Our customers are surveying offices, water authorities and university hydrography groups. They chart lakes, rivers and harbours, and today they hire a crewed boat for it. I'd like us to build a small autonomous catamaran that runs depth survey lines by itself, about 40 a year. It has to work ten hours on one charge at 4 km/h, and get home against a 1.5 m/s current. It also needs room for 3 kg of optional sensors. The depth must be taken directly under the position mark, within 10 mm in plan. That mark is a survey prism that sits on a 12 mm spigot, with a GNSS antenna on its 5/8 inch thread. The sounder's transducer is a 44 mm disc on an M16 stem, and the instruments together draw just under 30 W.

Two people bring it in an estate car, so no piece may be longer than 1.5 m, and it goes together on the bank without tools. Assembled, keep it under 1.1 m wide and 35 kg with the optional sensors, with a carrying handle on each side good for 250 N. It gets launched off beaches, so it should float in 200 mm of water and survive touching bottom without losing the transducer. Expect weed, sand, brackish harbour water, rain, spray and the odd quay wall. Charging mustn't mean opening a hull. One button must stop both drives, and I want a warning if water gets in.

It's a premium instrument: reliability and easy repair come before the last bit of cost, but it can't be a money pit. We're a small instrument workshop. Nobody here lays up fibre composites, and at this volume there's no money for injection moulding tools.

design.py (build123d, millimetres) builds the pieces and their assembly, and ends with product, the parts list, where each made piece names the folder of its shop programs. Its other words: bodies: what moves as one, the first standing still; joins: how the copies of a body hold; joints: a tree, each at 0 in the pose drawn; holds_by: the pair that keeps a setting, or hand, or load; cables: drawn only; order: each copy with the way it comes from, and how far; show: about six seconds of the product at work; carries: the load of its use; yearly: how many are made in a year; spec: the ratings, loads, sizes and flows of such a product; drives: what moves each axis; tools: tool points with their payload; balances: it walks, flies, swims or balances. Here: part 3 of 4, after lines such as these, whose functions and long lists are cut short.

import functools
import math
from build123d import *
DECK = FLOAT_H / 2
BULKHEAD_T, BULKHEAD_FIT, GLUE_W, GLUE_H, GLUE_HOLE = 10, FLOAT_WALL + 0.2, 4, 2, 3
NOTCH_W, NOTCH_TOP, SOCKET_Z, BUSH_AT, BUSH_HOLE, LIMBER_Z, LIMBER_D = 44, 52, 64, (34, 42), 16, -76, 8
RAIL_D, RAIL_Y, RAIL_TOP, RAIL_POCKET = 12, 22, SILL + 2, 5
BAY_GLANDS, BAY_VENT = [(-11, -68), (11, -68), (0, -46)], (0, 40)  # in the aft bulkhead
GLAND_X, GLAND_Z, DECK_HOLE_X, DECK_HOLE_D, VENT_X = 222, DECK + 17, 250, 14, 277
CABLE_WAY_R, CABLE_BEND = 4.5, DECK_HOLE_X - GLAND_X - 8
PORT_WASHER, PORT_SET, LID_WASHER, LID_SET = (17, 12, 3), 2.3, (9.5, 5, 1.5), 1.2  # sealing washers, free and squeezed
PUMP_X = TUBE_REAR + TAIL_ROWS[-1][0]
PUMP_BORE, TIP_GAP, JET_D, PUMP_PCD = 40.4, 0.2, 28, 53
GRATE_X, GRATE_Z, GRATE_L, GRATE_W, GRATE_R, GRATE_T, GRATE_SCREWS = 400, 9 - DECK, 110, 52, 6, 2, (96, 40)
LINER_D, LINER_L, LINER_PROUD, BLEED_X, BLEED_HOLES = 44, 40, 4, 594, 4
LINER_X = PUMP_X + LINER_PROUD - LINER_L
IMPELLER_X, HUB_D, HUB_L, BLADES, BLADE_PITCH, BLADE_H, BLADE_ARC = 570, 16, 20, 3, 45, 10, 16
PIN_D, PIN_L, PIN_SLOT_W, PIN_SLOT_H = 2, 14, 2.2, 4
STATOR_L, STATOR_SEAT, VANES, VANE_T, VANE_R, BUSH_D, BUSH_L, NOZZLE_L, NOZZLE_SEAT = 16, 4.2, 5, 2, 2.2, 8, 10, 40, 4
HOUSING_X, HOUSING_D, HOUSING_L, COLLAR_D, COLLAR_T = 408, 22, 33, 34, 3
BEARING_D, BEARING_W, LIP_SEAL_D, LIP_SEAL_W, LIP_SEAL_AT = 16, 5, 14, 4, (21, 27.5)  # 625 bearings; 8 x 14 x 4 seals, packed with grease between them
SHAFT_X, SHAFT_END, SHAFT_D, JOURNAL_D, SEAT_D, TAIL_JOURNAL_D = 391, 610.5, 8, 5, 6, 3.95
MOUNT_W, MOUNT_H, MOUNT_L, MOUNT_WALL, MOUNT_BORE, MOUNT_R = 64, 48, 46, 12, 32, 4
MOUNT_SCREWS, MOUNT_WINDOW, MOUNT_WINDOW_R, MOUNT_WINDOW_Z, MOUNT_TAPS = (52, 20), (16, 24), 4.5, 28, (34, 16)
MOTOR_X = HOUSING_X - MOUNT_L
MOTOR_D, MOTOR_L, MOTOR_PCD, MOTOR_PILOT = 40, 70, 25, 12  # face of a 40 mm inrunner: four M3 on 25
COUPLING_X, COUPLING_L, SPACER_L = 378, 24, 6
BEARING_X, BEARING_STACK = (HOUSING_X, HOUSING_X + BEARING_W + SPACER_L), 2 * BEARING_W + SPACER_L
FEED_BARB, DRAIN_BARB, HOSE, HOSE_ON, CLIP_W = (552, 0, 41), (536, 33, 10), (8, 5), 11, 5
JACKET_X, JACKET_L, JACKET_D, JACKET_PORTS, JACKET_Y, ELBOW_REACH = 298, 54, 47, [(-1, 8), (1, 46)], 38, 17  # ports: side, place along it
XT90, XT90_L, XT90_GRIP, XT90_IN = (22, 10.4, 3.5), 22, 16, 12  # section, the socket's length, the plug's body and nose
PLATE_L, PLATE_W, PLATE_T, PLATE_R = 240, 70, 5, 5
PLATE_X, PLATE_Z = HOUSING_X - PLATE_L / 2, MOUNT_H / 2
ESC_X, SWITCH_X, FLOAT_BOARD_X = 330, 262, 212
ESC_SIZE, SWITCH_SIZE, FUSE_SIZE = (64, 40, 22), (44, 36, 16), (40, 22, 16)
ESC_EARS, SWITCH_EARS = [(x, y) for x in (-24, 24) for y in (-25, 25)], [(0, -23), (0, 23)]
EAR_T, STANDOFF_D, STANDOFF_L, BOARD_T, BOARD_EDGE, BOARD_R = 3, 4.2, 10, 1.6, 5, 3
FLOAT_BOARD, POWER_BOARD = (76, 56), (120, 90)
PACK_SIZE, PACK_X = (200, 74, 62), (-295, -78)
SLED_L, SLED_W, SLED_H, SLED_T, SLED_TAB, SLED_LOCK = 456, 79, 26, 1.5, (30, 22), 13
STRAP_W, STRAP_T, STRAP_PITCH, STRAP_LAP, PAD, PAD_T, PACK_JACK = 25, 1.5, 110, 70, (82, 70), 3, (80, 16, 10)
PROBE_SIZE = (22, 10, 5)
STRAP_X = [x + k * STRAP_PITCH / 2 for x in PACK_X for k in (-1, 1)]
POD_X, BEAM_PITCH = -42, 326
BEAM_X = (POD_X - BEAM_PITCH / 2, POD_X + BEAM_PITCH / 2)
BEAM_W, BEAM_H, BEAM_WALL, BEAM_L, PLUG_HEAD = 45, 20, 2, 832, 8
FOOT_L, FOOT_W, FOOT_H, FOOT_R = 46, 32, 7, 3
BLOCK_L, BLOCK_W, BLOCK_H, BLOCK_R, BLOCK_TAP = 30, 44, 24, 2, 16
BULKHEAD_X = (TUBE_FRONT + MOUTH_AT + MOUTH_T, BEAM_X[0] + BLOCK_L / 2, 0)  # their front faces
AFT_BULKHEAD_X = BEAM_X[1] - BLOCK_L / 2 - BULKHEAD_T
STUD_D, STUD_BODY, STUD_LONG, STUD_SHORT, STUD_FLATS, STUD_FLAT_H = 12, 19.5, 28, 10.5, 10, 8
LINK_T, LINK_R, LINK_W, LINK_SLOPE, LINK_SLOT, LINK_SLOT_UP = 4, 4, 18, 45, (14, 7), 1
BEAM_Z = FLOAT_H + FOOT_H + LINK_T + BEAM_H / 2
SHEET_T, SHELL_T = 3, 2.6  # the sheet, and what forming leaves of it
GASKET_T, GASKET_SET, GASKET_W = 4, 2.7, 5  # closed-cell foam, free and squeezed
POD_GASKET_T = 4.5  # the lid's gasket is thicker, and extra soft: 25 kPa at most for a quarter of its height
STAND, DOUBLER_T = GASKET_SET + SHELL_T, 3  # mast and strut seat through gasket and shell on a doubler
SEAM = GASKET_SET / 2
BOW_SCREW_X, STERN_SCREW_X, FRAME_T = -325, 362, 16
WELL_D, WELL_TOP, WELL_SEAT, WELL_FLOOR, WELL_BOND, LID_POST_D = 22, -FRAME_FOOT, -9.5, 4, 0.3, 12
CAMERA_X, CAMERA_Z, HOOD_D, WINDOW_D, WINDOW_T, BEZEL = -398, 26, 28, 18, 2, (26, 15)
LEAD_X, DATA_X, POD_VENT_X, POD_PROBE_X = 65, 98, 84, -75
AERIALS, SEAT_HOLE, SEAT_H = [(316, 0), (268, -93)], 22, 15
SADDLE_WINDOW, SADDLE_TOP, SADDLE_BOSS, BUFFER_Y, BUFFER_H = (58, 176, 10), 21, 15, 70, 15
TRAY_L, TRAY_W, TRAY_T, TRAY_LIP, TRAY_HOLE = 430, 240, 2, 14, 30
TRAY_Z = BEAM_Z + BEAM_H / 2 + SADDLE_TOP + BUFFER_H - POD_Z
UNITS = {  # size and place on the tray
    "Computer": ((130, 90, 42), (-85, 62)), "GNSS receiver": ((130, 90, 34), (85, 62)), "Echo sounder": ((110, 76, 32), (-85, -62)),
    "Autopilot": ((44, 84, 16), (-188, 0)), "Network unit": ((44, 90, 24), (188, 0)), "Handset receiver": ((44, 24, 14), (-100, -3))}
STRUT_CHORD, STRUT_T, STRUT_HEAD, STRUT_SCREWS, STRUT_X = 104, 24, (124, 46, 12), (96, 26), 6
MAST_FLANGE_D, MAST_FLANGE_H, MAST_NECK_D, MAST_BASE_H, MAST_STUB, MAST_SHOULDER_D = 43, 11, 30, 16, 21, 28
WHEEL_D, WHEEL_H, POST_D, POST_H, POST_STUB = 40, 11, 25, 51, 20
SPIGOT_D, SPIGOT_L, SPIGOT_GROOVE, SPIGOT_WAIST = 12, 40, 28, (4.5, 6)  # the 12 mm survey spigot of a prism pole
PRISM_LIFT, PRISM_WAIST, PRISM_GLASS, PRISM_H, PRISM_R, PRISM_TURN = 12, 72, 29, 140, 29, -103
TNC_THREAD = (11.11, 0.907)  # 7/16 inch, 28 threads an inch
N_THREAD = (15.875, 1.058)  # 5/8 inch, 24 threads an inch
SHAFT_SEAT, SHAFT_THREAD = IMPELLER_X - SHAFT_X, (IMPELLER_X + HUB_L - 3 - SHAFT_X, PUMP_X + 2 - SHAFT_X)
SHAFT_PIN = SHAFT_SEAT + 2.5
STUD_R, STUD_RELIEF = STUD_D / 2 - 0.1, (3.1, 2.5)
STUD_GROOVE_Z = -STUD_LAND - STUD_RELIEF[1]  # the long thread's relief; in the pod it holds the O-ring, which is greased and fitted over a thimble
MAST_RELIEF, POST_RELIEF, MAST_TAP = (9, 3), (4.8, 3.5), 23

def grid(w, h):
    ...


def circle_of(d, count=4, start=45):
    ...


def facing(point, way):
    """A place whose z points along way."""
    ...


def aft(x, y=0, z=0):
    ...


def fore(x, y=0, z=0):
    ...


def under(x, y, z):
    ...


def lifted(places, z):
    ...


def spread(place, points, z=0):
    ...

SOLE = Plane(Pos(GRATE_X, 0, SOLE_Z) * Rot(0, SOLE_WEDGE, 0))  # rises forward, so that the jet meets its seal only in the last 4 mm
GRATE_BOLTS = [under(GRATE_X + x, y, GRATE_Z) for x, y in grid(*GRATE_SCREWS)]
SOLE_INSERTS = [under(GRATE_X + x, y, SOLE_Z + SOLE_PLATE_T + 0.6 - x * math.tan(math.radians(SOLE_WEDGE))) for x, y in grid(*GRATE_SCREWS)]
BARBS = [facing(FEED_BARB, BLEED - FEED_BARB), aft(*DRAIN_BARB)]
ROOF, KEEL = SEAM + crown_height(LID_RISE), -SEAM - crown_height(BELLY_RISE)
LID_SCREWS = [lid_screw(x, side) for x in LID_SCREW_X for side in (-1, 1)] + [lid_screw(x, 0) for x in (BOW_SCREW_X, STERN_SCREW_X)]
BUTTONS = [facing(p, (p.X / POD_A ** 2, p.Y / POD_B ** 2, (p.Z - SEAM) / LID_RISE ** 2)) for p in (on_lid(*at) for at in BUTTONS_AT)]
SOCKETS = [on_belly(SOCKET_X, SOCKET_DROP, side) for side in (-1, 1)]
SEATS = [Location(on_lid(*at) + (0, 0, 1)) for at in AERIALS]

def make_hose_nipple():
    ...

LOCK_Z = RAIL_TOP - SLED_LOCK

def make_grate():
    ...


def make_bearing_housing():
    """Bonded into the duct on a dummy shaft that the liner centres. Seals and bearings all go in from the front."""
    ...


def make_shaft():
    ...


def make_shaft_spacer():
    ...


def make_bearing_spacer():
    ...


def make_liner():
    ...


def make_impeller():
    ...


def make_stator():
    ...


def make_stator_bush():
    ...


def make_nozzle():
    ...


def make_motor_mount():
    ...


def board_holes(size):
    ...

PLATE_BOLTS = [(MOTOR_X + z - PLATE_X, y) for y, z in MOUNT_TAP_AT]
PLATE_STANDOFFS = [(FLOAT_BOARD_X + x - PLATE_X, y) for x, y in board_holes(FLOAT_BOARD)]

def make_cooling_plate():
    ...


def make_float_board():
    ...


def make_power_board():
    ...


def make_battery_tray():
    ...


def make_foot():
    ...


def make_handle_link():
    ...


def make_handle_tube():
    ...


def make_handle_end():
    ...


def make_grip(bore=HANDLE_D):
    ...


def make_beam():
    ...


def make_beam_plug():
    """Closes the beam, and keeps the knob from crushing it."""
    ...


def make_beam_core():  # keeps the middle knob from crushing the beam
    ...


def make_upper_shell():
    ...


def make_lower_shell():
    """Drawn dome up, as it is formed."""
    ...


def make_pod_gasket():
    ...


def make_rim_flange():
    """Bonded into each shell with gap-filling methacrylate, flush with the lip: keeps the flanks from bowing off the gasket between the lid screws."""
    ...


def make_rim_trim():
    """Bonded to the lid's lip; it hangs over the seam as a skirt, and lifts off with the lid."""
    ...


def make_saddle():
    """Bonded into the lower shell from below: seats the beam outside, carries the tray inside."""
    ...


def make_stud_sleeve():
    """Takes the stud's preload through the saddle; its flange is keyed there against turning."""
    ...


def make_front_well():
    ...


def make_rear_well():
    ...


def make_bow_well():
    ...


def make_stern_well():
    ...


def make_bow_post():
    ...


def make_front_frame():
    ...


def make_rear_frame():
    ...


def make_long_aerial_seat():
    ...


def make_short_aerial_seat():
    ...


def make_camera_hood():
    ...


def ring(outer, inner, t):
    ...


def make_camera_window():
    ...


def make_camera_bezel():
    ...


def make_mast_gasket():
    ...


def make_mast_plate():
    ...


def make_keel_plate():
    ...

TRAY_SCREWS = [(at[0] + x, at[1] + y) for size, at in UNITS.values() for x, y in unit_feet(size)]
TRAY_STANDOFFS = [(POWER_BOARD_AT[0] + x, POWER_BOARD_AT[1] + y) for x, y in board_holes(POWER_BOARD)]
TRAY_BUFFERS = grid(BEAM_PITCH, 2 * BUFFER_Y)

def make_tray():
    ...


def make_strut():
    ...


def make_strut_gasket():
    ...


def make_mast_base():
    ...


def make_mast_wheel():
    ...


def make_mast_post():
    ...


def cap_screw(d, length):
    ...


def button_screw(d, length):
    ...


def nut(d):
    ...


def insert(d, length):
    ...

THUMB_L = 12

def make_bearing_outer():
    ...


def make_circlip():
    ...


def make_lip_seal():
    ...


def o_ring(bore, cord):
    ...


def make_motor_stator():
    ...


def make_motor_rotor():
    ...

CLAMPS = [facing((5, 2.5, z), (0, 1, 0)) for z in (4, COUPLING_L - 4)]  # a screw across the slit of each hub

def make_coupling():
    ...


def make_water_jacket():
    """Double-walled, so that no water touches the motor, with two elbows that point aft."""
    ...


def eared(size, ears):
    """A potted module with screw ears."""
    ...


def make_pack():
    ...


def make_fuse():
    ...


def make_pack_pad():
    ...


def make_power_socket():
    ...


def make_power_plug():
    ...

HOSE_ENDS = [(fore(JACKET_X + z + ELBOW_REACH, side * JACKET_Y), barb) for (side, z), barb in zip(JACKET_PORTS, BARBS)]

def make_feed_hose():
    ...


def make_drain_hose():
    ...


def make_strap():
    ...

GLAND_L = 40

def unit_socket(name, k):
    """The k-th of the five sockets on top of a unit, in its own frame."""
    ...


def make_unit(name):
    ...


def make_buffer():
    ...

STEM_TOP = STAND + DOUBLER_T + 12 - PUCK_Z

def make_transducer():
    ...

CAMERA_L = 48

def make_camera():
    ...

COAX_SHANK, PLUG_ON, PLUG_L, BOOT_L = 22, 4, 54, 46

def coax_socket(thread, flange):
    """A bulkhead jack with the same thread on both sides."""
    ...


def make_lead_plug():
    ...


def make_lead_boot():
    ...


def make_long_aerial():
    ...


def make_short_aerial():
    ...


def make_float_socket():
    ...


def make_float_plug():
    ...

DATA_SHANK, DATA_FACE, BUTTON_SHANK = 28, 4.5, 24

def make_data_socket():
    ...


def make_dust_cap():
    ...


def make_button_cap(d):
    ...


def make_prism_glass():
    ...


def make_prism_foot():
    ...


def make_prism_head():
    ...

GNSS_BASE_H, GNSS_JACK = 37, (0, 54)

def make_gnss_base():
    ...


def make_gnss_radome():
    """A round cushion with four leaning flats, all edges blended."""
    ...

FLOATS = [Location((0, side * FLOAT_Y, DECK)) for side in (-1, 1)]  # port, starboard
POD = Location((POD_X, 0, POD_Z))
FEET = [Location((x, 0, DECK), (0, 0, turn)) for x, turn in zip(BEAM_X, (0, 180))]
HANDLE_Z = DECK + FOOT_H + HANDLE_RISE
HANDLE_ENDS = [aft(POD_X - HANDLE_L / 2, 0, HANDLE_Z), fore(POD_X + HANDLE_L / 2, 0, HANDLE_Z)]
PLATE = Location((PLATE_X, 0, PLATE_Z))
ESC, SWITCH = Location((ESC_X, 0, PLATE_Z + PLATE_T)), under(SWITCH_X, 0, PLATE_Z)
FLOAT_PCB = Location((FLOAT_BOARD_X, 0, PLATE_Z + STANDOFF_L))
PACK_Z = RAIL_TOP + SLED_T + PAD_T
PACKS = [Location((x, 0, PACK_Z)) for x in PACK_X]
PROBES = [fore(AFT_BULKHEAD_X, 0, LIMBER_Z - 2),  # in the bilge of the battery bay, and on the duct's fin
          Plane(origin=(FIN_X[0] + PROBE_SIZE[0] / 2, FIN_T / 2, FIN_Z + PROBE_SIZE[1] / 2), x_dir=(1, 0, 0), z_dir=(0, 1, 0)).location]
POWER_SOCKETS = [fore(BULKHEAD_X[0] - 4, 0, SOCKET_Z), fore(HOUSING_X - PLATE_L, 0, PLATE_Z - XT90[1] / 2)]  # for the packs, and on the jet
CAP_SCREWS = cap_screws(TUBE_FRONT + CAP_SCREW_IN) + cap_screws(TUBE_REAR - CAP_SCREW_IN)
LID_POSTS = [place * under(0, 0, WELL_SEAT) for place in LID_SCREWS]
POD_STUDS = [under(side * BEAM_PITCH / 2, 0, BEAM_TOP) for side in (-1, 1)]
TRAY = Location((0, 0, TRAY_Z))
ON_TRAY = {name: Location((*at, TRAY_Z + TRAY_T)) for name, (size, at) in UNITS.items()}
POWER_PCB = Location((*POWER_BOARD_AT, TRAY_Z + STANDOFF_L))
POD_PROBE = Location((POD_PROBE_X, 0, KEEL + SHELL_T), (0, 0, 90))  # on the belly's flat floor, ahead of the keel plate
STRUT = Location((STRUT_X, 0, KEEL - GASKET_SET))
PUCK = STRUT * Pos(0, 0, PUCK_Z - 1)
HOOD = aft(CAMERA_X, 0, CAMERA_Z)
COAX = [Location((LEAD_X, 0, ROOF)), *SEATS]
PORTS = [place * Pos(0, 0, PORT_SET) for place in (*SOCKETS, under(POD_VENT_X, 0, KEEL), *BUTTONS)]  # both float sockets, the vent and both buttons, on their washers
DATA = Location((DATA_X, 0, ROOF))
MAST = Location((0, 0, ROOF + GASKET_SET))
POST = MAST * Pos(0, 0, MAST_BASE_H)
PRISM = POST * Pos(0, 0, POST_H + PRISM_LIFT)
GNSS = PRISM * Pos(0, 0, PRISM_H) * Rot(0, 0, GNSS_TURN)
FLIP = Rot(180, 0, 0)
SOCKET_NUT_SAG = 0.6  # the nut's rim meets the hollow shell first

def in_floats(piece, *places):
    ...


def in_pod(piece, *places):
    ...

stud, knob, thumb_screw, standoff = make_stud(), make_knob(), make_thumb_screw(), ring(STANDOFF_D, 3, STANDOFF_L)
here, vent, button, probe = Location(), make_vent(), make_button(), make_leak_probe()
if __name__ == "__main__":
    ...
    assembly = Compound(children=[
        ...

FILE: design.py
        *in_floats(make_grate(), Pos(GRATE_X, 0, GRATE_Z - GRATE_T)),  # Intake grate
        *in_floats(insert(4, 8), *SOLE_INSERTS),  # Grate insert
        *in_floats(button_screw(4, 40), *lifted(GRATE_BOLTS[:2], GRATE_T)),  # Long grate screw
        *in_floats(button_screw(4, 25), *lifted(GRATE_BOLTS[2:], GRATE_T)),  # Grate screw

        *in_floats(make_bearing_housing(), aft(HOUSING_X)),  # Bearing housing
        *in_floats(make_bearing_outer(), *map(aft, BEARING_X)),  # Bearing outer ring
        *in_floats(ring(8.5, JOURNAL_D, BEARING_W), *map(aft, BEARING_X)),  # Bearing inner ring
        *in_floats(make_bearing_spacer(), aft(HOUSING_X + BEARING_W)),  # Bearing spacer
        *in_floats(make_circlip(), fore(HOUSING_X)),  # Circlip
        *in_floats(make_lip_seal(), *[aft(HOUSING_X + z) for z in LIP_SEAL_AT]),  # Lip seal
        *in_floats(make_shaft(), aft(SHAFT_X)),  # Shaft
        *in_floats(make_shaft_spacer(), aft(HOUSING_X - SPACER_L), aft(HOUSING_X + BEARING_W)),  # Shaft spacer
        *in_floats(ring(PIN_D, 1, PIN_L), facing((SHAFT_X + SHAFT_PIN, -PIN_L / 2, 0), (0, 1, 0))),  # Drive pin
        *in_floats(make_impeller(), aft(IMPELLER_X)),  # Impeller
        *in_floats(nut(6), aft(IMPELLER_X + HUB_L)),  # Impeller nut
        *in_floats(make_liner(), aft(LINER_X)),  # Pump liner
        *in_floats(o_ring(LINER_D, 1.5), aft(PUMP_X + 1)),  # Pump ring
        *in_floats(make_stator(), aft(PUMP_X)),  # Pump stator
        *in_floats(make_stator_bush(), aft(PUMP_X + STATOR_SEAT)),  # Stator bush
        *in_floats(make_nozzle(), aft(PUMP_X + STATOR_L)),  # Nozzle
        *in_floats(insert(3, 6), *spread(aft(PUMP_X), circle_of(PUMP_PCD))),  # Pump insert
        *in_floats(cap_screw(3, 25), *spread(aft(PUMP_X + STATOR_L + NOZZLE_SEAT), circle_of(PUMP_PCD))),  # Pump screw
        *in_floats(make_motor_mount(), aft(MOTOR_X)),  # Motor mount
        *in_floats(make_motor_stator(), aft(MOTOR_X)),  # Motor stator
        *in_floats(make_motor_rotor(), aft(MOTOR_X)),  # Motor rotor
        *in_floats(make_coupling(), aft(COUPLING_X)),  # Coupling
        *in_floats(cap_screw(2.5, 8), *[aft(COUPLING_X) * place for place in CLAMPS]),  # Clamp screw
        *in_floats(cap_screw(3, 18), *spread(aft(MOTOR_X + MOUNT_WALL), circle_of(MOTOR_PCD))),  # Motor screw
        *in_floats(insert(4, 8), *spread(fore(HOUSING_X), grid(*MOUNT_SCREWS))),  # Mount insert
        *in_floats(cap_screw(4, 55), *spread(fore(MOTOR_X), grid(*MOUNT_SCREWS))),  # Mount screw
        *in_floats(make_water_jacket(), aft(JACKET_X)),  # Water jacket
        *in_floats(make_hose_nipple(), *BARBS),  # Hose nipple
        *in_floats(make_feed_hose(), here),  # Feed hose
        *in_floats(make_drain_hose(), here),  # Drain hose
        *in_floats(ring(HOSE[0] + 1, HOSE[0] - 0.2, CLIP_W), *lifted(HOSE_ENDS[0] + HOSE_ENDS[1], CLIP_W)),  # Hose clip
        *in_floats(make_cooling_plate(), PLATE),  # Cooling plate
        *in_floats(cap_screw(4, 12), *spread(PLATE, PLATE_BOLTS, PLATE_T)),  # Plate screw
        *in_floats(eared(ESC_SIZE, ESC_EARS), ESC),  # Speed controller
        *in_floats(eared(SWITCH_SIZE, SWITCH_EARS), SWITCH),  # Main switch
        *in_floats(cap_screw(3, 8), *spread(ESC, ESC_EARS, EAR_T), *spread(SWITCH, SWITCH_EARS, EAR_T)),  # Module screw
        *in_floats(standoff, *spread(PLATE, PLATE_STANDOFFS)),  # Standoff
        *in_floats(make_float_board(), FLOAT_PCB),  # Float board
        *in_floats(cap_screw(3, 6), *spread(FLOAT_PCB, board_holes(FLOAT_BOARD), BOARD_T)),  # Board screw
        *in_floats(probe, *PROBES),  # Leak probe
        *in_floats(make_power_socket(), *POWER_SOCKETS),  # Power socket
        *in_floats(make_power_plug(), *POWER_SOCKETS),  # Power plug
        *in_floats(make_battery_tray(), Pos(BULKHEAD_X[0], 0, RAIL_TOP)),  # Battery tray
        *in_floats(make_pack(), *PACKS),  # Battery pack
        *in_floats(make_fuse(), *lifted(PACKS, PACK_SIZE[2])),  # Main fuse
        *in_floats(make_pack_pad(), *lifted(PACKS, -PAD_T)),  # Pack pad
        *in_floats(make_strap(), *[Pos(x, 0, PACK_Z) for x in STRAP_X]),  # Battery strap
        *in_floats(thumb_screw, fore(BULKHEAD_X[0] - SLED_T, 0, LOCK_Z)),  # Thumb screw
        *in_floats(make_foot(), *FEET),  # Foot
        *in_floats(make_handle_link(), *lifted(FEET, FOOT_H)),  # Handle link
        *in_floats(stud, *lifted(FEET, FOOT_H + LINK_T)),  # Stud
        *in_floats(knob, *lifted(FEET, FOOT_H + LINK_T + BEAM_H)),  # Knob
        *in_floats(make_handle_tube(), aft(POD_X, 0, HANDLE_Z)),  # Handle tube
        *in_floats(make_grip(), aft(POD_X, 0, HANDLE_Z)),  # Grip
        *in_floats(make_handle_end(), *HANDLE_ENDS),  # Handle end
        *in_floats(button_screw(8, 16), *[end * Pos(0, 0, -LINK_T) * FLIP for end in HANDLE_ENDS]),  # Handle screw
        *[Pos(x, 0, BEAM_Z) * beam for beam in [make_beam()] for x in BEAM_X],  # Cross beam
        *[Pos(x, 0, BEAM_Z) * core for core in [make_beam_core()] for x in BEAM_X],  # Beam core
        *[Plane(origin=(x, side * BEAM_L / 2, BEAM_Z), x_dir=(1, 0, 0), z_dir=(0, side, 0)).location * plug for plug in [make_beam_plug()] for x in BEAM_X for side in (-1, 1)],  # Beam plug
        *in_pod(make_lower_shell(), under(0, 0, -SEAM)),  # Lower shell
        *in_pod(make_upper_shell(), Pos(0, 0, SEAM)),  # Upper shell
        *in_pod(make_rim_flange(), under(0, 0, -SEAM), Pos(0, 0, SEAM)),  # Rim flange
        *in_pod(make_pod_gasket(), Pos(0, 0, -POD_GASKET_T / 2)),  # Pod gasket
        *in_pod(make_rim_trim(), here),  # Rim trim
        *in_pod(make_saddle(), Rot(0, 0, 180), here),  # Saddle
        *in_pod(make_stud_sleeve(), *[place * FLIP for place in POD_STUDS]),  # Stud sleeve
        *in_pod(stud, *POD_STUDS),  # Stud
        *in_pod(knob, *lifted(POD_STUDS, BEAM_H)),  # Knob
        *in_pod(o_ring(6, 1.5), *lifted(POD_STUDS, STUD_GROOVE_Z + STUD_RELIEF[1] / 2)),  # Stud ring
        *in_pod(ring(24, 8.4, 2), *lifted(POD_STUDS, -SADDLE_BOSS - 2)),  # Stud washer
        *in_pod(nut(8), *[place * FLIP for place in lifted(POD_STUDS, -SADDLE_BOSS - 2)]),  # Stud nut
        *in_pod(make_front_frame(), here),  # Front frame
        *in_pod(make_rear_frame(), here),  # Rear frame
        *in_pod(make_bow_post(), here),  # Bow post
        *in_pod(make_front_well(), *LID_SCREWS[:2]),  # Front well
        *in_pod(make_rear_well(), *LID_SCREWS[2:4]),  # Rear well
        *in_pod(make_bow_well(), LID_SCREWS[4]),  # Bow well
        *in_pod(make_stern_well(), LID_SCREWS[5]),  # Stern well
        *in_pod(insert(5, 8), *LID_POSTS),  # Lid insert
        *in_pod(ring(*LID_WASHER), *lifted(LID_POSTS, WELL_FLOOR + LID_SET - LID_WASHER[2])),  # Lid washer
        *in_pod(button_screw(5, 12), *lifted(LID_POSTS, WELL_FLOOR + LID_SET)),  # Lid screw
        *in_pod(insert(4, 8), *spread(TRAY, TRAY_BUFFERS, -BUFFER_H)),  # Buffer insert
        *in_pod(make_buffer(), *spread(TRAY, TRAY_BUFFERS, -BUFFER_H)),  # Buffer
        *in_pod(make_tray(), TRAY),  # Tray
        *in_pod(cap_screw(4, 8), *spread(TRAY, TRAY_BUFFERS, TRAY_T)),  # Tray screw
        *in_pod(make_unit("Computer"), ON_TRAY["Computer"]),  # Computer
        *in_pod(make_unit("GNSS receiver"), ON_TRAY["GNSS receiver"]),  # GNSS receiver
        *in_pod(make_unit("Echo sounder"), ON_TRAY["Echo sounder"]),  # Echo sounder
        *in_pod(make_unit("Autopilot"), ON_TRAY["Autopilot"]),  # Autopilot
        *in_pod(make_unit("Network unit"), ON_TRAY["Network unit"]),  # Network unit
        *in_pod(make_unit("Handset receiver"), ON_TRAY["Handset receiver"]),  # Handset receiver
        *in_pod(cap_screw(3, 8), *[place * FLIP for place in spread(TRAY, TRAY_SCREWS)]),  # Unit screw
        *in_pod(standoff, *spread(TRAY, TRAY_STANDOFFS)),  # Standoff
        *in_pod(make_power_board(), POWER_PCB),  # Power board
        *in_pod(cap_screw(3, 6), *spread(POWER_PCB, board_holes(POWER_BOARD), BOARD_T)),  # Board screw
        *in_pod(make_strut(), STRUT),  # Strut
        *in_pod(make_strut_gasket(), STRUT * Pos(0, 0, (GASKET_SET - GASKET_T) / 2)),  # Strut gasket
        *in_pod(insert(5, 8), *spread(STRUT, grid(*STRUT_SCREWS), STAND)),  # Strut insert
        *in_pod(make_keel_plate(), STRUT * Pos(0, 0, STAND)),  # Keel plate
        *in_pod(probe, POD_PROBE),  # Leak probe
        *in_pod(button_screw(5, 12), *spread(STRUT, grid(*STRUT_SCREWS), STAND + DOUBLER_T)),  # Strut screw
        *in_pod(make_transducer(), PUCK),  # Transducer
        *in_pod(nut(16), STRUT * Pos(0, 0, STAND + DOUBLER_T)),  # Stem nut
        *in_pod(vent, PORTS[2]),  # Vent
        *in_pod(ring(*PORT_WASHER), *lifted(PORTS, -PORT_WASHER[2])),  # Port washer
        *in_pod(make_float_socket(), *PORTS[:2]),  # Float socket
        *in_pod(nut(12), *[place * FLIP for place in lifted(SOCKETS, -SHELL_T - SOCKET_NUT_SAG)], Pos(POD_VENT_X, 0, KEEL + SHELL_T), *[place * FLIP for place in lifted(BUTTONS, -SHELL_T - SOCKET_NUT_SAG)]),  # Panel nut
        *in_pod(make_float_plug(), *lifted(PORTS[:2], PLUG_ON)),  # Float plug
        *in_pod(make_camera_hood(), HOOD),  # Camera hood
        *in_pod(make_camera(), HOOD * Pos(0, 0, WINDOW_T + 0.5)),  # Camera
        *in_pod(make_camera_window(), HOOD),  # Camera window
        *in_pod(make_camera_bezel(), HOOD * FLIP),  # Camera bezel
        *in_pod(make_long_aerial_seat(), SEATS[0]),  # Long aerial seat
        *in_pod(make_short_aerial_seat(), SEATS[1]),  # Short aerial seat
        *in_pod(coax_socket(TNC_THREAD, 17), COAX[0], SEATS[1]),  # Coax socket
        *in_pod(nut(TNC_THREAD[0]), COAX[0] * Pos(0, 0, -SHELL_T - DOUBLER_T) * FLIP, SEATS[1] * Pos(0, 0, -SEAT_H) * FLIP),  # Coax nut
        *in_pod(coax_socket(N_THREAD, 21), SEATS[0]),  # Aerial socket
        *in_pod(nut(N_THREAD[0]), SEATS[0] * Pos(0, 0, -SEAT_H) * FLIP),  # Aerial nut
        *in_pod(make_lead_plug(), COAX[0] * Pos(0, 0, PLUG_ON)),  # Lead plug
        *in_pod(make_lead_boot(), COAX[0] * Pos(0, 0, PLUG_ON + 13)),  # Lead boot
        *in_pod(make_long_aerial(), SEATS[0] * Pos(0, 0, PLUG_ON)),  # Long aerial
        *in_pod(make_short_aerial(), SEATS[1] * Pos(0, 0, PLUG_ON)),  # Short aerial
        *in_pod(make_data_socket(), DATA),  # Data socket
        *in_pod(make_dust_cap(), DATA * Pos(0, 0, DATA_FACE)),  # Dust cap
        *in_pod(nut(16), DATA * Pos(0, 0, -SHELL_T - 0.1) * FLIP),  # Socket nut
        *in_pod(button, PORTS[3]),  # Stop button
        *in_pod(make_button_cap(18), PORTS[3]),  # Button cap
        *in_pod(button, PORTS[4]),  # Power switch
        *in_pod(make_button_cap(12), PORTS[4]),  # Switch cap
        *in_pod(make_mast_gasket(), MAST * Pos(0, 0, -(GASKET_SET + GASKET_T) / 2)),  # Mast gasket
        *in_pod(make_mast_base(), MAST),  # Mast base
        *in_pod(make_mast_plate(), under(0, 0, ROOF - SHELL_T)),  # Mast plate
        *in_pod(nut(20), under(0, 0, ROOF - SHELL_T - DOUBLER_T)),  # Mast nut
        *in_pod(make_mast_wheel(), POST),  # Mast wheel
        *in_pod(make_mast_post(), POST),  # Mast post
        *in_pod(make_prism_foot(), PRISM),  # Prism foot
        *in_pod(make_prism_glass(), PRISM),  # Prism glass
        *in_pod(make_prism_head(), PRISM),  # Prism head
        *in_pod(thumb_screw, PRISM * facing((0, SPIGOT_WAIST[0] + THUMB_L, SPIGOT_GROOVE - PRISM_LIFT), (0, 1, 0))),  # Thumb screw
        *in_pod(make_gnss_base(), GNSS),  # GNSS base
        *in_pod(make_gnss_radome(), GNSS),  # GNSS radome
    ])


# ---- Wiring
FLOAT_PLUGS = {"battery": (-20, -20), "pod": (30, 0), "motor": (20, -22), "throttle": (18, 22), "switch": (6, 22), "leak": (-6, 22), "bay": (-20, 22)}  # sockets on the boards
POWER_PLUGS = {"port": (-31, -38), "starboard": (-31, 38), "stop": (-54, -8), "power": (-54, 8), "autopilot": (10, -38), "Computer": (-4, 38), "GNSS receiver": (9, 38),
               "Echo sounder": (22, 38), "Network unit": (35, 38), "camera": (40, -38), "leak": (-54, 24)}
PLUG_H = BOARD_T + 10
X, Y, Z = Vector(1, 0, 0), Vector(0, 1, 0), Vector(0, 0, 1)


def at(place, *point):
    return (place * Pos(*point)).position


def cable(frame, d, colour, leaves, points, arrives):
    """A cable through points of a float or the pod, with the ways in which it leaves and arrives."""
    points = [Vector(p) for p in points]
    ways = [leaves, *[(b - a).normalized() + (c - b).normalized() for a, b, c in zip(points, points[1:], points[2:])], arrives]
    return {"d": d, "finish": colour + " rubber", "through": [["frame", list(frame.position + p), list(Vector(w).normalized())] for p, w in zip(points, ways)]}


def battery_cables():
    """From the packs, each through its own fuse, to the plug behind the nose; and from its socket to the plug on the jet."""
    bow, jet = (place.position for place in POWER_SOCKETS)
    low, high, runs = PACK_Z + PACK_SIZE[2] + 7.5, NOTCH_TOP - 7, []
    for pack, x, lanes in zip(PACKS, PACK_X, ((0, -17, 17), (6, -8, 12))):
        fuse, jack = at(pack, 0, 0, PACK_SIZE[2] + 8), at(pack, PACK_JACK[0] - PACK_JACK[1] / 2, 0, PACK_SIZE[2] + 7)
        red, black, grey = ([bow - XT90_GRIP * X + pole * Y, (-467, (pole + y) / 2, 47), (-450, y, low), (-415, y, low), *[(far, y, high) for far in (-350, -200) if x > -200]]
                            for pole, y in zip((5, -5, 8), lanes))
        runs += [(5, "red", -X, [*red, fuse - FUSE_SIZE[0] / 2 * X], X), (5, "red", X, [fuse + FUSE_SIZE[0] / 2 * X, jack + 2 * Y], X),
                 (5, "black", -X, [*black, (x - 40, -17, low + 1), (x + 25, -17, low + 1), jack - 6 * Y], X),
                 (2.5, "grey", -X, [*grey, (x - 40, 17, low), (x + 25, 17, low), jack + 8 * Y], X)]
    wall, (bush_y, bush_z) = AFT_BULKHEAD_X, BUSH_AT

    def to_jet(y, z, pole):
        """Through a gland, then in a loop along the bilge that lets the jet come out far enough to be unplugged."""
        return [*[(wall + dx, y, z) for dx in (-5, -1, 34, 40)], (200, y, -68), (280, y, -68), (300, y, -48), (280, y, -28), (156, pole, -21), (133, pole, -1), jet - XT90_GRIP * X + pole * Y]

    for d, colour, pole, side, rise, (y, z) in ((6, "black", -5, -3.1, -0.8, BAY_GLANDS[0]), (6, "red", 5, 3.1, -0.8, BAY_GLANDS[1]), (2.5, "grey", -1, 0, 4, (-1.4, BAY_GLANDS[2][1]))):
        bushes = [(x + dx, side - bush_y, bush_z + rise) for x in BULKHEAD_X[1:] for dx in (-30, -4, 16)]
        down = [(50, 1.5 * side - 28, 27 + rise), (71, y - 8, -12), (74, y, z + 20)]
        runs.append((d, colour, X, [bow + XT90_L * X + pole * Y, (-370, side - 12, 58), (-310, side - 30, 46), *bushes, *down, *to_jet(y, z, pole)], X))
    runs.append((2.5, "grey", -X, [at(PROBES[0], 0, 0, PROBE_SIZE[2]), (76, 1.4, -62), *to_jet(1.4, BAY_GLANDS[2][1], 1)], X))
    return runs


def float_cables(side):
    plug = {name: at(FLOAT_PCB, *place, PLUG_H) for name, place in FLOAT_PLUGS.items()}
    esc_front, switch_in, low = ESC_X - ESC_SIZE[0] / 2, SWITCH_X - SWITCH_SIZE[0] / 2, PLATE_Z - 9
    motor_back, jet, runs = MOTOR_X - MOTOR_L, POWER_SOCKETS[1].position + XT90_L * X, battery_cables()
    for k in range(3):
        y, reach = 4 + 6 * k, 30 - 6 * k
        runs.append((4, "blue", -X, [(motor_back, 7 * k - 7, -9), (motor_back - reach, 18 + 2 * k, -6), (motor_back - reach + 2, 46, 20), (esc_front - reach, 32, 43), (esc_front, y, 44)], X))
    runs += [(6, "red", X, [jet + 5 * Y, (switch_in, 5, low)], X),
             (6, "black", X, [jet - 5 * Y, (210, -16, 15), (228, -40, 17), (250, -44, 32), (272, -32, 38), (esc_front, -16, 37)], X),
             (6, "red", -Y, [(SWITCH_X + 15, -SWITCH_SIZE[1] / 2, low - 2), (SWITCH_X + 12, -46, 22), (SWITCH_X + 2, -36, 49), (SWITCH_X + 12, -12, 51), (esc_front, -6, 44)], X),
             (2, "red", -X, [(switch_in, -8, low - 4), (214, -28, 8), (200, -42, 26), (196, -34, 53), plug["battery"] + 2 * X], -Z),
             (2, "black", Z, [plug["battery"] - 2 * X, (210, -22, 60), (SWITCH_X, -12, 62), (esc_front, -11, 49)], X),
             (2.5, "grey", Z, [plug["throttle"], (SWITCH_X - 8, 22, 60), (esc_front, 14, 64), at(ESC, -20, 12, ESC_SIZE[2])], -Z),
             (2.5, "grey", Z, [plug["switch"], (FLOAT_BOARD_X + 12, 33, 54), (FLOAT_BOARD_X + 24, 44, 28), (SWITCH_X - 17, 34, low - 1), (SWITCH_X - 15, SWITCH_SIZE[1] / 2, low - 2)], -Y),
             (2.5, "grey", Z, [plug["motor"], (234, -34, 55), (238, -50, 28), (250, -38, -2), (272, -14, -3), (motor_back, -12, 0)], X),
             (3, "grey", Z, [plug["bay"], (194, 34, 55), (200, 43, 26), (208, 28, 9), (206, 8, 9), jet - 3 * Z], -X),
             (2.5, "grey", Z, [plug["leak"], (FLOAT_BOARD_X - 2, 33, 54), (FLOAT_BOARD_X + 4, 47, 24), (SWITCH_X, 42, -20), (400, 42, -28), (462, 34, -42), (484, 20, -60), at(PROBES[1], 0, 0, PROBE_SIZE[2])], -Y)]
    frame, out, socket = FLOATS[side], 2 * side - 1, POD * PORTS[side]
    tip, down = at(socket, 0, 0, PLUG_ON + PLUG_L), (DECK_HOLE_X, 0, GLAND_Z - CABLE_BEND)
    runs.append((6.5, "black", tip - socket.position, [tip - frame.position, *[(x, -out * y, DECK + z) for x, y, z in ((62, 136, 43), (92, 113, 49), (118, 84, 53), (141, 47, 45), (162, 12, 26))],
                                                       (GLAND_X - GLAND_L, 0, GLAND_Z), (GLAND_X - GLAND_L + 4, 0, GLAND_Z), (GLAND_X + 8, 0, GLAND_Z)], X))
    runs.append((6.5, "black", X, [(GLAND_X + 8, 0, GLAND_Z), down], -Z))
    slack = [(DECK_HOLE_X - CABLE_BEND, -4, 66), (180, -20, 62), (144, -24, 44), (124, 0, 42), (144, 24, 44), (180, 14, 62), (222, 8, 66)]  # for drawing the jet
    runs.append((6.5, "black", -Z, [down, *slack, plug["pod"] + 6 * Y], (0.3, 0, -1)))
    found = [cable(frame, *run) for run in runs]
    outside, knee, inside = found[-3:]
    return found[:-3] + [{**outside, "through": outside["through"] + knee["through"][1:] + inside["through"][1:]}]


def pod_cables():
    jack = lambda name, k: ON_TRAY[name].position + unit_socket(name, k)
    plug = {name: at(POWER_PCB, *place, PLUG_H) for name, place in POWER_PLUGS.items()}

    def arch(d, colour, a, b, top):
        inset = (b - a).normalized() * min(30, (b - a).length / 3)
        return (d, colour, Z, [a, (a.X + inset.X, a.Y + inset.Y, top), (b.X - inset.X, b.Y - inset.Y, top), b], -Z)

    camera = at(HOOD, 0, 0, WINDOW_T + 0.5 + CAMERA_L)
    ends = [at(place, 0, 0, -COAX_SHANK) for place in COAX]
    runs = [arch(3.5, "red", plug[name], jack(name, k), top) for name, k, top in (("Computer", 4, 22), ("GNSS receiver", 0, 12), ("Echo sounder", 4, 8), ("Network unit", 0, 6))]
    runs += [arch(5, "grey", plug["autopilot"], jack("Autopilot", 0), 30), arch(3, "grey", jack("Computer", 3), jack("GNSS receiver", 1), 30),
             arch(3, "grey", jack("Computer", 1), jack("Echo sounder", 1), 22), arch(3, "grey", jack("Computer", 0), jack("Autopilot", 4), 18),
             arch(4, "yellow", jack("Computer", 2), jack("Network unit", 4), 42), arch(2.5, "grey", jack("Autopilot", 1), jack("Handset receiver", 0), -6),
             (3, "red", Z, [plug["camera"], (90, -90, 38), (-150, -40, 46), (-290, -14, 28), (BOW_SCREW_X, -10, 26), camera - 3 * Y], -X),
             (3, "yellow", Z, [jack("Network unit", 3), (150, 14, 50), (-150, 20, 52), (-290, 14, 28), (BOW_SCREW_X, 10, 26), camera + 3 * Y], -X),
             # The lid's leads are long enough to lift it by 120 and unplug them
             (4, "yellow", -Z, [at(DATA, 0, 0, -DATA_SHANK), (96, -22, 54), (84, -70, 48), (110, -112, 36), (168, -96, 30), (186, -40, 24), jack("Network unit", 2)], -Z),
             (4, "black", -Z, [ends[0], (45, -14, 60), (-30, -40, 60), (-80, 0, 62), (-30, 48, 58), (60, 62, 42), (85, 62, 20), jack("GNSS receiver", 2)], -Z),
             (4, "black", -Z, [ends[1], (304, 20, 16), (256, 78, 14), (200, 96, 20), (172, 56, 30), (182, -2, 12), jack("Network unit", 1)], -Z),
             (3, "black", -Z, [ends[2], (245, -84, 18), (150, -50, 24), (-50, -6, 2), jack("Handset receiver", 4)], -Z),
             (5, "black", Z, [at(PUCK, 0, 0, STEM_TOP), (2, -1, TRAY_Z), (-8, -10, 0), (-42, -40, 20), jack("Echo sounder", 3)], -Z),
             (2.5, "grey", Z, [at(POD_PROBE, 0, 0, PROBE_SIZE[2]), (-58, -5, -68), (-20, -11, -64), (4, -8.5, TRAY_Z + 1), (10, -20, -24), (20, -34, -6), plug["leak"]], -Z)]
    for button, name, x in zip(PORTS[3:], ("stop", "power"), (-50, -36)):
        back = at(button, 0, 0, -BUTTON_SHANK)
        runs.append((3, "red", back - button.position, [back, (back.X - 20, 140, 22), (x, 90, 34), (x - 10, 0, 36), (x + 24, plug[name].Y, 26), plug[name] + (-3, 0, 26), plug[name]], -Z))
    for socket, name, side in zip(PORTS, ("port", "starboard"), (-1, 1)):
        back = at(socket, 0, 0, -13)
        runs.append((6, "black", back - socket.position, [back, (68, side * 142, 8), *([(60, 60, 36), (56, -6, 18)] if side > 0 else [(58, -106, 2)]), plug[name]], -Z))
    mast, boot = PRISM.position.Z, at(COAX[0], 0, 0, PLUG_ON + 13 + BOOT_L)
    loop = [(18, 54, mast + 52), (0, 38, mast + 25), (-22, 6, mast + 23), (-38, -18, mast + 7), (-31, -29, mast - 12), (-8, -32, mast - 21), (17, -31, mast - 12),
            (30, -28, mast + 10), (37, -8, mast + 25), (54, 8, mast + 12)]
    runs.append((4.5, "black", -Z, [at(GNSS, *GNSS_JACK, GNSS_BASE_H - 8), *loop, boot], -Z))
    runs.append((1.8, "black", -X, [at(DATA, -13.5, 0, 2), at(DATA, -19, 0, 7), at(DATA, -15, 0, 12.5), at(DATA, -9.5, 0, 11)], (1, 0, -0.4)))  # the dust cap's tether
    return [cable(POD, *run) for run in runs]


# ---- Product
def made(folder, material, finish, *threads, **more):
    return {"folder": folder, "material": material, "finish": finish, **({"threads": list(threads)} if threads else {}), **more}


def bought(name, finish, material, grams, *threads, **more):
    return {"bought": name, "finish": finish, "material": material, "grams": grams, **({"threads": list(threads)} if threads else {}), **more}


def standard(name, finish="stainless steel"):
    return {"bought": name, "finish": finish, "material": "stainless steel 316"}


def thread(male, d, pitch, start, end, x=0, y=0):
    return {"male": male, "d": d, "pitch": pitch, "from": [x, y, start], "to": [x, y, end]}


def one(name, *numbers):
    return [f"{name}-{n}" for n in numbers or [1]]


def put(copies, way=None, travel=40):
    return {"put": copies, **({"from": list(way), "travel": travel} if way is not None else {})}


def group(name, steps, way=None, travel=40):
    return [{"group": name, "steps": steps}, put(["@" + name], way, travel)]


def outward(place):
    return at(place, 0, 0, 1) - place.position


def of(side):
    """The copies of a piece that belong to one float, which has `count` of them."""
    return lambda name, count=1: [f"{name}-{side * count + k + 1}" for k in range(count)]

def float_steps(side):
    c, tag = of(side), ("port", "starboard")[side]
    bulkheads, blocks, inserts, screws, modules = c("Bulkhead", 3), c("Backing block", 2), c("Cap insert", 4), c("Cap screw", 4), c("Module screw", 6)
    outer, inner, spacers, probes = c("Bearing outer ring", 2), c("Bearing inner ring", 2), c("Shaft spacer", 2), c("Leak probe", 2)
    mouths, seals, rings, sockets, plugs = c("Mouth ring", 2), c("Seal ring", 2), c("Cap ring", 2), c("Power socket", 2), c("Power plug", 2)
    bushes, block_screws, ways = c("Cable bush", 2), c("Block screw", 4), [outward(place) for place in CAP_SCREWS[:2]]
    middle = [put(bulkheads[1:2]), put(bushes[:1], -X, 15), put(blocks[:1], -X, 15), put(block_screws[:2], X, 25)]
    chassis = [put(c("Aft bulkhead")), put(c("Bay gland", 3), X, 15), put(c("Vent") + probes[:1], -X, 15), put(blocks[1:], X, 15), put(block_screws[2:], -X, 25), put(c("Battery rail", 2), -X, 15),
               *group(tag + " third bulkhead", [put(bulkheads[2:]), put(bushes[1:], -X, 15)], -X, 450), *group(tag + " middle bulkhead", middle, -X, 260),
               put(bulkheads[:1], -X, 15), put(sockets[:1], -X, 25)]
    housing = [put(c("Bearing housing")), *[put([seal], -X, 40) for seal in reversed(c("Lip seal", 2))]]
    rotor = [put(c("Shaft")), put(c("Drive pin"), Y, 20), put(c("Impeller"), X, 50), put(c("Impeller nut"), X, 30)]
    # The shaft goes in first and is backed at the impeller's hub; bearings and spacers are threaded on it, with a mandrel that bears on both rings
    bearings = [put([outer[1], inner[1]], -X, 40), put(c("Bearing spacer") + spacers[1:], -X, 35), put([outer[0], inner[0]], -X, 30), put(c("Circlip"), -X, 25), put(spacers[:1], -X, 25)]
    motor = [put(c("Motor mount")), put(c("Motor stator") + c("Motor rotor"), -X, 30), put(c("Motor screw", 4), X, 60), put(c("Coupling"), X, 40), put(c("Water jacket"), -X, 80)]
    plate = [put(c("Cooling plate")), put(c("Standoff", 4), -Z, 15), put(c("Speed controller"), Z), put(modules[:4], Z), put(c("Main switch") + sockets[1:], -Z), put(modules[4:], -Z),
             put(c("Float board"), Z), put(c("Board screw", 4), Z)]
    tail = [put(c("Tail")), *[put([name], way, 15) for name, way in zip(inserts[2:], ways)], put(c("Pump insert", 4), X, 15),
            *[put([name], -outward(place), 25) for name, place in zip(c("Hose nipple", 2), BARBS)], put(seals[1:], -X, 20), put(rings[1:], -X, 15)]
    # Each hose is bent and pushed on at both ends with its clips on it
    hoses = [{"put": c("Feed hose") + c("Drain hose"), "in_place": "threaded"}, {"put": c("Hose clip", 4), "in_place": "opened"}]
    jet = [put(c("Intake duct")), put(c("Grate insert", 4), -Z, 20), put(c("Mount insert", 4), -X, 15), put(c("Sole plate"), -SOLE.z_dir, 6), put(probes[1:], Y, 20), put(c("Pump liner"), X, 25),
           *group(tag + " tail", tail, X, 140), *group(tag + " housing", housing, -X, 40), *group(tag + " rotor", rotor, X, 215), *bearings,
           *group(tag + " motor", motor, -X, 110), put(c("Mount screw", 4), -X, 130), put(c("Clamp screw", 2), Z, 35), *hoses, put(c("Pump ring"), X, 20),
           *group(tag + " stator", [put(c("Pump stator")), put(c("Stator bush"), -X, 20)], X, 25), put(c("Nozzle"), X, 25), put(c("Pump screw", 4), X, 65),
           *group(tag + " plate", plate, Z, 40), put(c("Plate screw", 4), Z), put(plugs[1:], -X, 20)]
    battery = [put(c("Battery tray")), put(c("Pack pad", 2), Z, 30), put(c("Battery pack", 2), Z, 35), put(c("Main fuse", 2), Z, 20), {"put": c("Battery strap", 4), "in_place": "threaded"}]
    nose = [put(c("Nose")), {"put": c("Nose foam"), "in_place": "poured"}, put(c("Bumper"), -X, 75), *[put([name], way, 15) for name, way in zip(inserts[:2], ways)], put(seals[:1], X, 20), put(rings[:1], X, 15)]
    handle = [put(c("Handle tube")), put(c("Grip"), X, 210), *[put([name], way, 25) for name, way in zip(c("Handle end", 2), (-X, X))],
              *[put([name], way, 25) for pair in (c("Handle link", 2), c("Handle screw", 2)) for name, way in zip(pair, (-X, X))]]
    # Two dummy studs through the deck set the chassis at its station while its rims are injected
    return [put(c("Float tube")), *group(tag + " chassis", chassis, -X, 610), {"put": c("Bulkhead bond", 2), "in_place": "poured"}, put(mouths[:1], -X, 40),
            {"put": c("Keel frame"), "path": [[0, 0, 8], [175, 0, 0]]}, put(mouths[1:], X, 40), {"put": c("Keel seat"), "path": [list(8 * SOLE.z_dir), [175, 0, 0]]},
            {"put": c("Sole ring"), "path": [list(8 * SOLE.z_dir), [175, 0, 0]]}, put(c("Vent patch"), Z, 10),
            *group(tag + " dome", [put(c("Cable dome")), put(c("Cable gland"), -X, 30)], Z, 30), *group(tag + " jet", jet, X, 360),
            put(c("Intake grate"), -Z, 20), put(c("Long grate screw", 2) + c("Grate screw", 2), -Z, 55), *[put([name], way, 20) for name, way in zip(screws[2:], ways)],
            *group(tag + " battery", battery, -X, 540), put(c("Thumb screw"), -X, 50), put(plugs[:1], -X, 50), *group(tag + " nose", nose, -X, 40),
            *[put([name], way, 20) for name, way in zip(screws[:2], ways)], put(c("Foot", 2), Z, 20), *group(tag + " handle", handle, Z, 30), put(c("Stud", 2), Z, 40)]


def pod_steps():
    four, six = range(1, 5), range(1, 7)
    tray = [put(one("Tray")), put(one("Standoff", 9, 10, 11, 12), -Z, 15), put([name + "-1" for name in UNITS], Z), put(one("Unit screw", *range(1, len(TRAY_SCREWS) + 1)), -Z, 20),
            put(one("Power board"), Z), put(one("Board screw", 9, 10, 11, 12), Z)]
    posts = [step for name, numbers in LID_INSERTS.items() for step in group(name.lower(), [put(one(name)), put(one("Lid insert", *numbers), -Z, 15)], -Z, 110)]
    camera = [put(one("Camera hood")), put(one("Camera window"), -X, 10), put(one("Camera bezel"), -X, 10), put(one("Camera"), X, 50)]
    ports = [[put(one("Port washer", n + 1), way, 10), put(names, way, 30), put(one("Panel nut", n + 1), -way, (70, 70, 100, 60, 60)[n])] for n, names in
             enumerate([one("Float socket", 1), one("Float socket", 2), one("Vent", 3), one("Stop button") + one("Button cap"), one("Power switch") + one("Switch cap")]) for way in [outward(PORTS[n])]]
    top = [put(one("Upper shell")), *posts, *group("camera", camera, -X, 65), put(one("Short aerial seat") + one("Mast plate"), -Z, 110), put(one("Rim flange", 2), -Z, 20),
           put(one("Coax socket", 1, 2) + one("Aerial socket"), Z, 35), put(one("Coax nut", 1, 2) + one("Aerial nut"), -Z, 105), put(one("Data socket") + one("Dust cap"), Z, 35),
           put(one("Socket nut"), -Z, 105), *ports[3], *ports[4], put(one("Mast gasket"), Z, 10), put(one("Mast base"), Z, 30), put(one("Mast nut"), -Z, 105), put(one("Rim trim"), Z, 130)]
    strut = [put(one("Strut")), put(one("Strut insert", *four), Z, 15), put(one("Transducer"), -Z, 150), put(one("Strut gasket"), Z, 30)]
    studs = [step for n in (1, 2) for step in group(f"pod stud {n}", [put(one("Stud", n + 4)), put(one("Stud ring", n), Z, 35)], -Z, 40)]
    return [put(one("Lower shell")), put(one("Saddle", 1, 2), -Z, 40), put(one("Stud sleeve", 1, 2), -Z, 35), put(WELLS, Z, 70), put(one("Rim flange", 1), Z, 20), put(one("Keel plate") + one("Leak probe", 5), Z, 105), *studs,
            put(one("Stud washer", 1, 2), Z, 85), put(one("Stud nut", 1, 2), Z, 85), put(one("Buffer insert", *four), Z, 80), put(one("Buffer", *four), Z, 80),
            *group("strut", strut, -Z, 30), put(one("Strut screw", *four), Z, 110), put(one("Stem nut"), Z, 100), *ports[0], *ports[1], *ports[2],
            *group("tray", tray, Z, 60), put(one("Tray screw", *four), Z, 60), put(one("Pod gasket"), Z, 20), *group("lid", top, Z, 60),
            put(one("Lid washer", *six), -Z, 60), put(one("Lid screw", *six), -Z, 70)]


def float_joins(side):
    c = of(side)
    tube, nose, tail, intake, housing, shaft, wall, jacket = (c(name)[0] for name in ("Float tube", "Nose", "Tail", "Intake duct", "Bearing housing", "Shaft", "Aft bulkhead", "Water jacket"))
    sockets, plugs, clips, nipples, packs, pads = c("Power socket", 2), c("Power plug", 2), c("Hose clip", 4), c("Hose nipple", 2), c("Battery pack", 2), c("Pack pad", 2)
    bulkheads, bonds, bushes, seals, probes, fuses = c("Bulkhead", 3), c("Bulkhead bond", 2), c("Cable bush", 2), c("Seal ring", 2), c("Leak probe", 2), c("Main fuse", 2)
    feed, drain = c("Feed hose") + c("Drain hose")
    # Feet, block screws, glands and the vent are bedded in sealant
    pairs = [(bulkheads[:1] + bonds + c("Mouth ring", 2) + c("Cable dome") + c("Keel frame") + c("Vent patch") + c("Foot", 2), tube, "glue"),
             *[(bulkheads + [wall], rail, "glue") for rail in c("Battery rail", 2)], (bonds[:1] + bushes[:1], bulkheads[1], "glue"), (bushes[1:], bulkheads[2], "glue"), (bonds[1:] + probes[:1], wall, "glue"),
             (c("Bumper") + c("Nose foam") + seals[:1], nose, "glue"), (c("Cable gland"), c("Cable dome")[0], "glue"), (c("Keel seat"), c("Keel frame")[0], "glue"),
             (c("Pump liner") + c("Sole plate") + probes[1:] + [tail, housing], intake, "glue"), (c("Pump liner") + nipples + seals[1:], tail, "glue"), ([jacket], c("Motor stator")[0], "glue"),
             (sockets[:1], bulkheads[0], "glue"), (sockets[1:], c("Cooling plate")[0], "glue"), (c("Handle end", 2) + c("Grip"), c("Handle tube")[0], "glue"),
             (c("Bearing outer ring", 2) + c("Lip seal", 2), housing, "press"), (c("Bearing inner ring", 2) + c("Drive pin"), shaft, "press"),
             (c("Motor rotor") + [shaft], c("Coupling")[0], "clamp"), (c("Stator bush"), c("Pump stator")[0], "press"), (c("Standoff", 4), c("Cooling plate")[0], "press"),
             ([jacket, nipples[0]], feed, "press"), ([jacket, nipples[1]], drain, "press"), (clips[:2], feed, "clamp"), (clips[2:], drain, "clamp"),
             (c("Cap insert", 4)[:2], nose, "press"), (c("Cap insert", 4)[2:] + c("Pump insert", 4), tail, "press"), (c("Grate insert", 4) + c("Mount insert", 4), intake, "press"),
             (plugs[:1], sockets[0], "press"), (plugs[1:], sockets[1], "press"),
             (pads, c("Battery tray")[0], "glue"), (pads[:1] + fuses[:1], packs[0], "glue"), (pads[1:] + fuses[1:], packs[1], "glue"),
             (c("Battery strap", 4), c("Battery tray")[0], "tie"), (c("Battery strap", 4)[:2], packs[0], "tie"), (c("Battery strap", 4)[2:], packs[1], "tie")]
    return [[a, b, how] for copies, b, how in pairs for a in copies]


WELLS = one("Front well", 1, 2) + one("Rear well", 1, 2) + one("Bow well") + one("Stern well")
LID_INSERTS = {"Front frame": (1, 2), "Rear frame": (3, 4), "Bow post": (5,), "Long aerial seat": (6,)}
POD_JOINS = [(one("Saddle", 1, 2) + WELLS + one("Keel plate") + one("Leak probe", 5) + one("Pod gasket"), "Lower shell-1", "glue"), *[(one("Stud sleeve", n), f"Saddle-{n}", "glue") for n in (1, 2)],
             ([name + "-1" for name in (*LID_INSERTS, "Camera hood", "Short aerial seat", "Mast plate", "Rim trim")], "Upper shell-1", "glue"),
             (one("Lower shell") + WELLS[:4], "Rim flange-1", "glue"), (one("Upper shell") + one("Front frame") + one("Rear frame"), "Rim flange-2", "glue"),
             (one("Camera") + one("Camera window") + one("Camera bezel"), "Camera hood-1", "glue"),  # the camera by a bead of silicone, which peels off
             (one("Transducer"), "Strut-1", "glue"), (one("Mast wheel"), "Mast post-1", "glue"), (one("Standoff", 9, 10, 11, 12), "Tray-1", "press"),
             *[(one("Beam plug", 2 * n - 1, 2 * n) + one("Beam core", n), f"Cross beam-{n}", "glue") for n in (1, 2)],
             # The knurled inserts are melted in
             *[(one("Lid insert", *numbers), name + "-1", "press") for name, numbers in LID_INSERTS.items()], (one("Strut insert", 1, 2, 3, 4), "Strut-1", "press"),
             (one("Buffer insert", 1, 2), "Saddle-1", "press"), (one("Buffer insert", 3, 4), "Saddle-2", "press")]
PUSHED = {"stop": ("Stop button-1", "Button cap-1", POD * PORTS[3]), "power": ("Power switch-1", "Switch cap-1", POD * PORTS[4])}
JETS = ["port jet", "starboard jet"]
BLACK, ORANGE, POWDERED, PLASTIC, BROWN, RUBBER, STEEL = "#14161c paint", "#ff4a0a paint", "#1d1b1e paint", "#18181a plastic", "#6b5a35 plastic", "black rubber", "stainless steel"
AL, AL_SHEET, V4A, BRONZE = "aluminium 6061-T6", "aluminium 5052-H32", "stainless steel 316", "phosphor bronze"
ACETAL, EPDM, FOAM, LAMINATE = "acetal (POM)", "rubber EPDM", "foam", "phenolic laminate"  # the foam is soft closed-cell EPDM
MOTOR, BEARING = "brushless inrunner motor 40 x 70, 900 rpm/V, 14.4 V 700 W, with winding thermistor", "stainless ball bearing 625-2RS"
PRISM_UNIT, GNSS_UNIT, LEAD_UNIT, DATA_UNIT = "360 degree survey prism", "GNSS antenna 5 V", "TNC plug with boot", "8-pole Ethernet panel socket M16 IP68 with dust cap"
BUTTON_UNIT, SWITCH_UNIT = "sealed latching stop button M12 24 V 2 A", "sealed latching push switch M12 24 V 2 A"
UNIT_NAMES = {"Computer": ("fanless logging computer 12 V 10 W", 620), "GNSS receiver": ("RTK GNSS receiver 12 V 4 W", 420), "Echo sounder": ("broadband echo sounder 12 V 5 W", 360),
              "Autopilot": ("autopilot with compass and IMU 5 V 2 W", 75), "Network unit": ("WLAN router 12 V 5 W", 130), "Handset receiver": ("2.4 GHz handset receiver 5 V 0.3 W", 18)}

product = {
    "name": "Autonomous catamaran survey boat",
    "yearly": 40,
    "pieces": {
        "Float tube": made("float_tube", LAMINATE, BLACK),
        "Nose": made("nose", "PA12", BLACK), "Bumper": made("bumper", EPDM, "#1a1d24 rubber"), "Tail": made("tail", "PA12", BLACK),
        "Mouth ring": made("mouth_ring", LAMINATE, BROWN), "Seal ring": made("seal_ring", LAMINATE, BROWN), "Battery rail": made("battery_rail", LAMINATE, BROWN),
        "Bulkhead": made("bulkhead", LAMINATE, BROWN, thread(False, 5, 0.8, 0, -BULKHEAD_T, 0, LOCK_Z)), "Aft bulkhead": made("aft_bulkhead", LAMINATE, BROWN),
        "Backing block": made("backing_block", AL, "aluminium", thread(False, 8, 1.25, 0, -BLOCK_TAP)),
        "Keel seat": made("keel_seat", LAMINATE, BROWN), "Sole plate": made("sole_plate", LAMINATE, BROWN), "Hose nipple": made("hose_nipple", V4A, STEEL),
        "Cable dome": made("cable_dome", "PA12", BLACK), "Intake duct": made("intake_duct", "PA12", BLACK), "Keel frame": made("keel_frame", "PA12", BLACK),
        "Intake grate": made("intake_grate", V4A, STEEL),
        "Bearing housing": made("bearing_housing", V4A, STEEL), "Shaft": made("shaft", V4A, STEEL, thread(True, SEAT_D, 1, *SHAFT_THREAD)),
        "Bearing spacer": made("bearing_spacer", AL, "aluminium"), "Shaft spacer": made("shaft_spacer", V4A, STEEL), "Impeller": made("impeller", V4A, STEEL), "Pump liner": made("pump_liner", BRONZE, "bronze"),
        "Pump stator": made("pump_stator", ACETAL, PLASTIC), "Stator bush": made("stator_bush", BRONZE, "bronze"), "Nozzle": made("nozzle", ACETAL, PLASTIC),
        "Motor mount": made("motor_mount", AL, "aluminium"), "Cooling plate": made("cooling_plate", AL, "aluminium"),
        "Float board": made("float_board", "FR4", "green"), "Power board": made("power_board", "FR4", "green"), "Battery tray": made("battery_tray", AL_SHEET, "aluminium"),
        "Foot": made("foot", AL, "aluminium"), "Handle link": made("handle_link", V4A, STEEL),
        "Stud": made("stud", V4A, STEEL, thread(True, 8, 1.25, -STUD_LONG, STUD_GROOVE_Z), thread(True, 8, 1.25, STUD_BODY + STUD_RELIEF[1], STUD_BODY + STUD_SHORT)),
        "Handle tube": made("handle_tube", AL, "aluminium"), "Grip": made("grip", EPDM, RUBBER), "Handle end": made("handle_end", AL, POWDERED),
        "Cross beam": made("cross_beam", "aluminium 6063-T6", POWDERED), "Beam plug": made("beam_plug", "PA12", "#26272b plastic"), "Beam core": made("beam_core", "PA12", "white plastic"),
        "Lower shell": made("lower_shell", "ASA", "#ff4a0a plastic"), "Upper shell": made("upper_shell", "ASA", "#ff4a0a plastic"), "Pod gasket": made("pod_gasket", FOAM, RUBBER),
        "Rim flange": made("rim_flange", "ASA", "#ff4a0a plastic"),
        "Saddle": made("saddle", "PA12", ORANGE), "Front frame": made("front_frame", "PA12", "white plastic"), "Rear frame": made("rear_frame", "PA12", "white plastic"),
        "Bow post": made("bow_post", "PA12", "white plastic"), "Stud sleeve": made("stud_sleeve", AL, "aluminium"),
        **{name + " well": made(name.lower() + "_well", "PA12", ORANGE) for name in ("Front", "Rear", "Bow", "Stern")},
        "Tray": made("tray", AL_SHEET, "aluminium"), "Strut": made("strut", "PA12", BLACK), "Strut gasket": made("strut_gasket", FOAM, RUBBER), "Keel plate": made("keel_plate", AL_SHEET, "aluminium"),
        "Camera hood": made("camera_hood", "PA12", ORANGE), "Camera window": made("camera_window", "acrylic", "clear"), "Camera bezel": made("camera_bezel", "acrylic", PLASTIC),
        "Long aerial seat": made("long_aerial_seat", "PA12", ORANGE), "Short aerial seat": made("short_aerial_seat", "PA12", ORANGE),
        "Mast gasket": made("mast_gasket", FOAM, RUBBER), "Mast plate": made("mast_plate", AL_SHEET, "aluminium"), "Mast wheel": made("mast_wheel", AL, POWDERED),
        "Mast base": made("mast_base", AL, POWDERED, thread(True, 20, 1.5, -MAST_STUB, -STAND - MAST_RELIEF[1]), thread(False, 12, 1.75, MAST_BASE_H, MAST_BASE_H - MAST_TAP)),
        "Mast post": made("mast_post", AL, "aluminium", thread(True, 12, 1.75, -POST_STUB, -POST_RELIEF[1])),
        **{name + " insert": {"bought": "INSERT " + size} for name, size in
           (("Cap", "M4x8"), ("Grate", "M4x8"), ("Pump", "M3x6"), ("Mount", "M4x8"), ("Lid", "M5x8"), ("Buffer", "M4x8"), ("Strut", "M5x8"))},
        # Studs and the screws that stay shut are set in medium threadlocker
        **{name + " screw": standard(size) for name, size in
           (("Clamp", "ISO4762 M2.5x8"), ("Grate", "ISO7380 M4x25"), ("Long grate", "ISO7380 M4x40"), ("Block", "ISO4762 M4x20"), ("Pump", "ISO4762 M3x25"), ("Motor", "ISO4762 M3x18"), ("Mount", "ISO4762 M4x55"), ("Plate", "ISO4762 M4x12"), ("Module", "ISO4762 M3x8"),
            ("Board", "ISO4762 M3x6"), ("Handle", "ISO7380 M8x16"), ("Tray", "ISO4762 M4x8"), ("Unit", "ISO4762 M3x8"), ("Strut", "ISO7380 M5x12"))},
        "Cap screw": standard("ISO7380 M4x10", "blackened steel"), "Lid screw": standard("ISO7380 M5x12", "blackened steel"),
        "Impeller nut": standard("ISO7040 M6"), "Stud nut": standard("ISO7040 M8"), "Stud washer": bought("large washer ISO 7093 8.4 x 24 x 2", STEEL, V4A, 6), "Stem nut": standard("ISO4035 M16x1.5"),
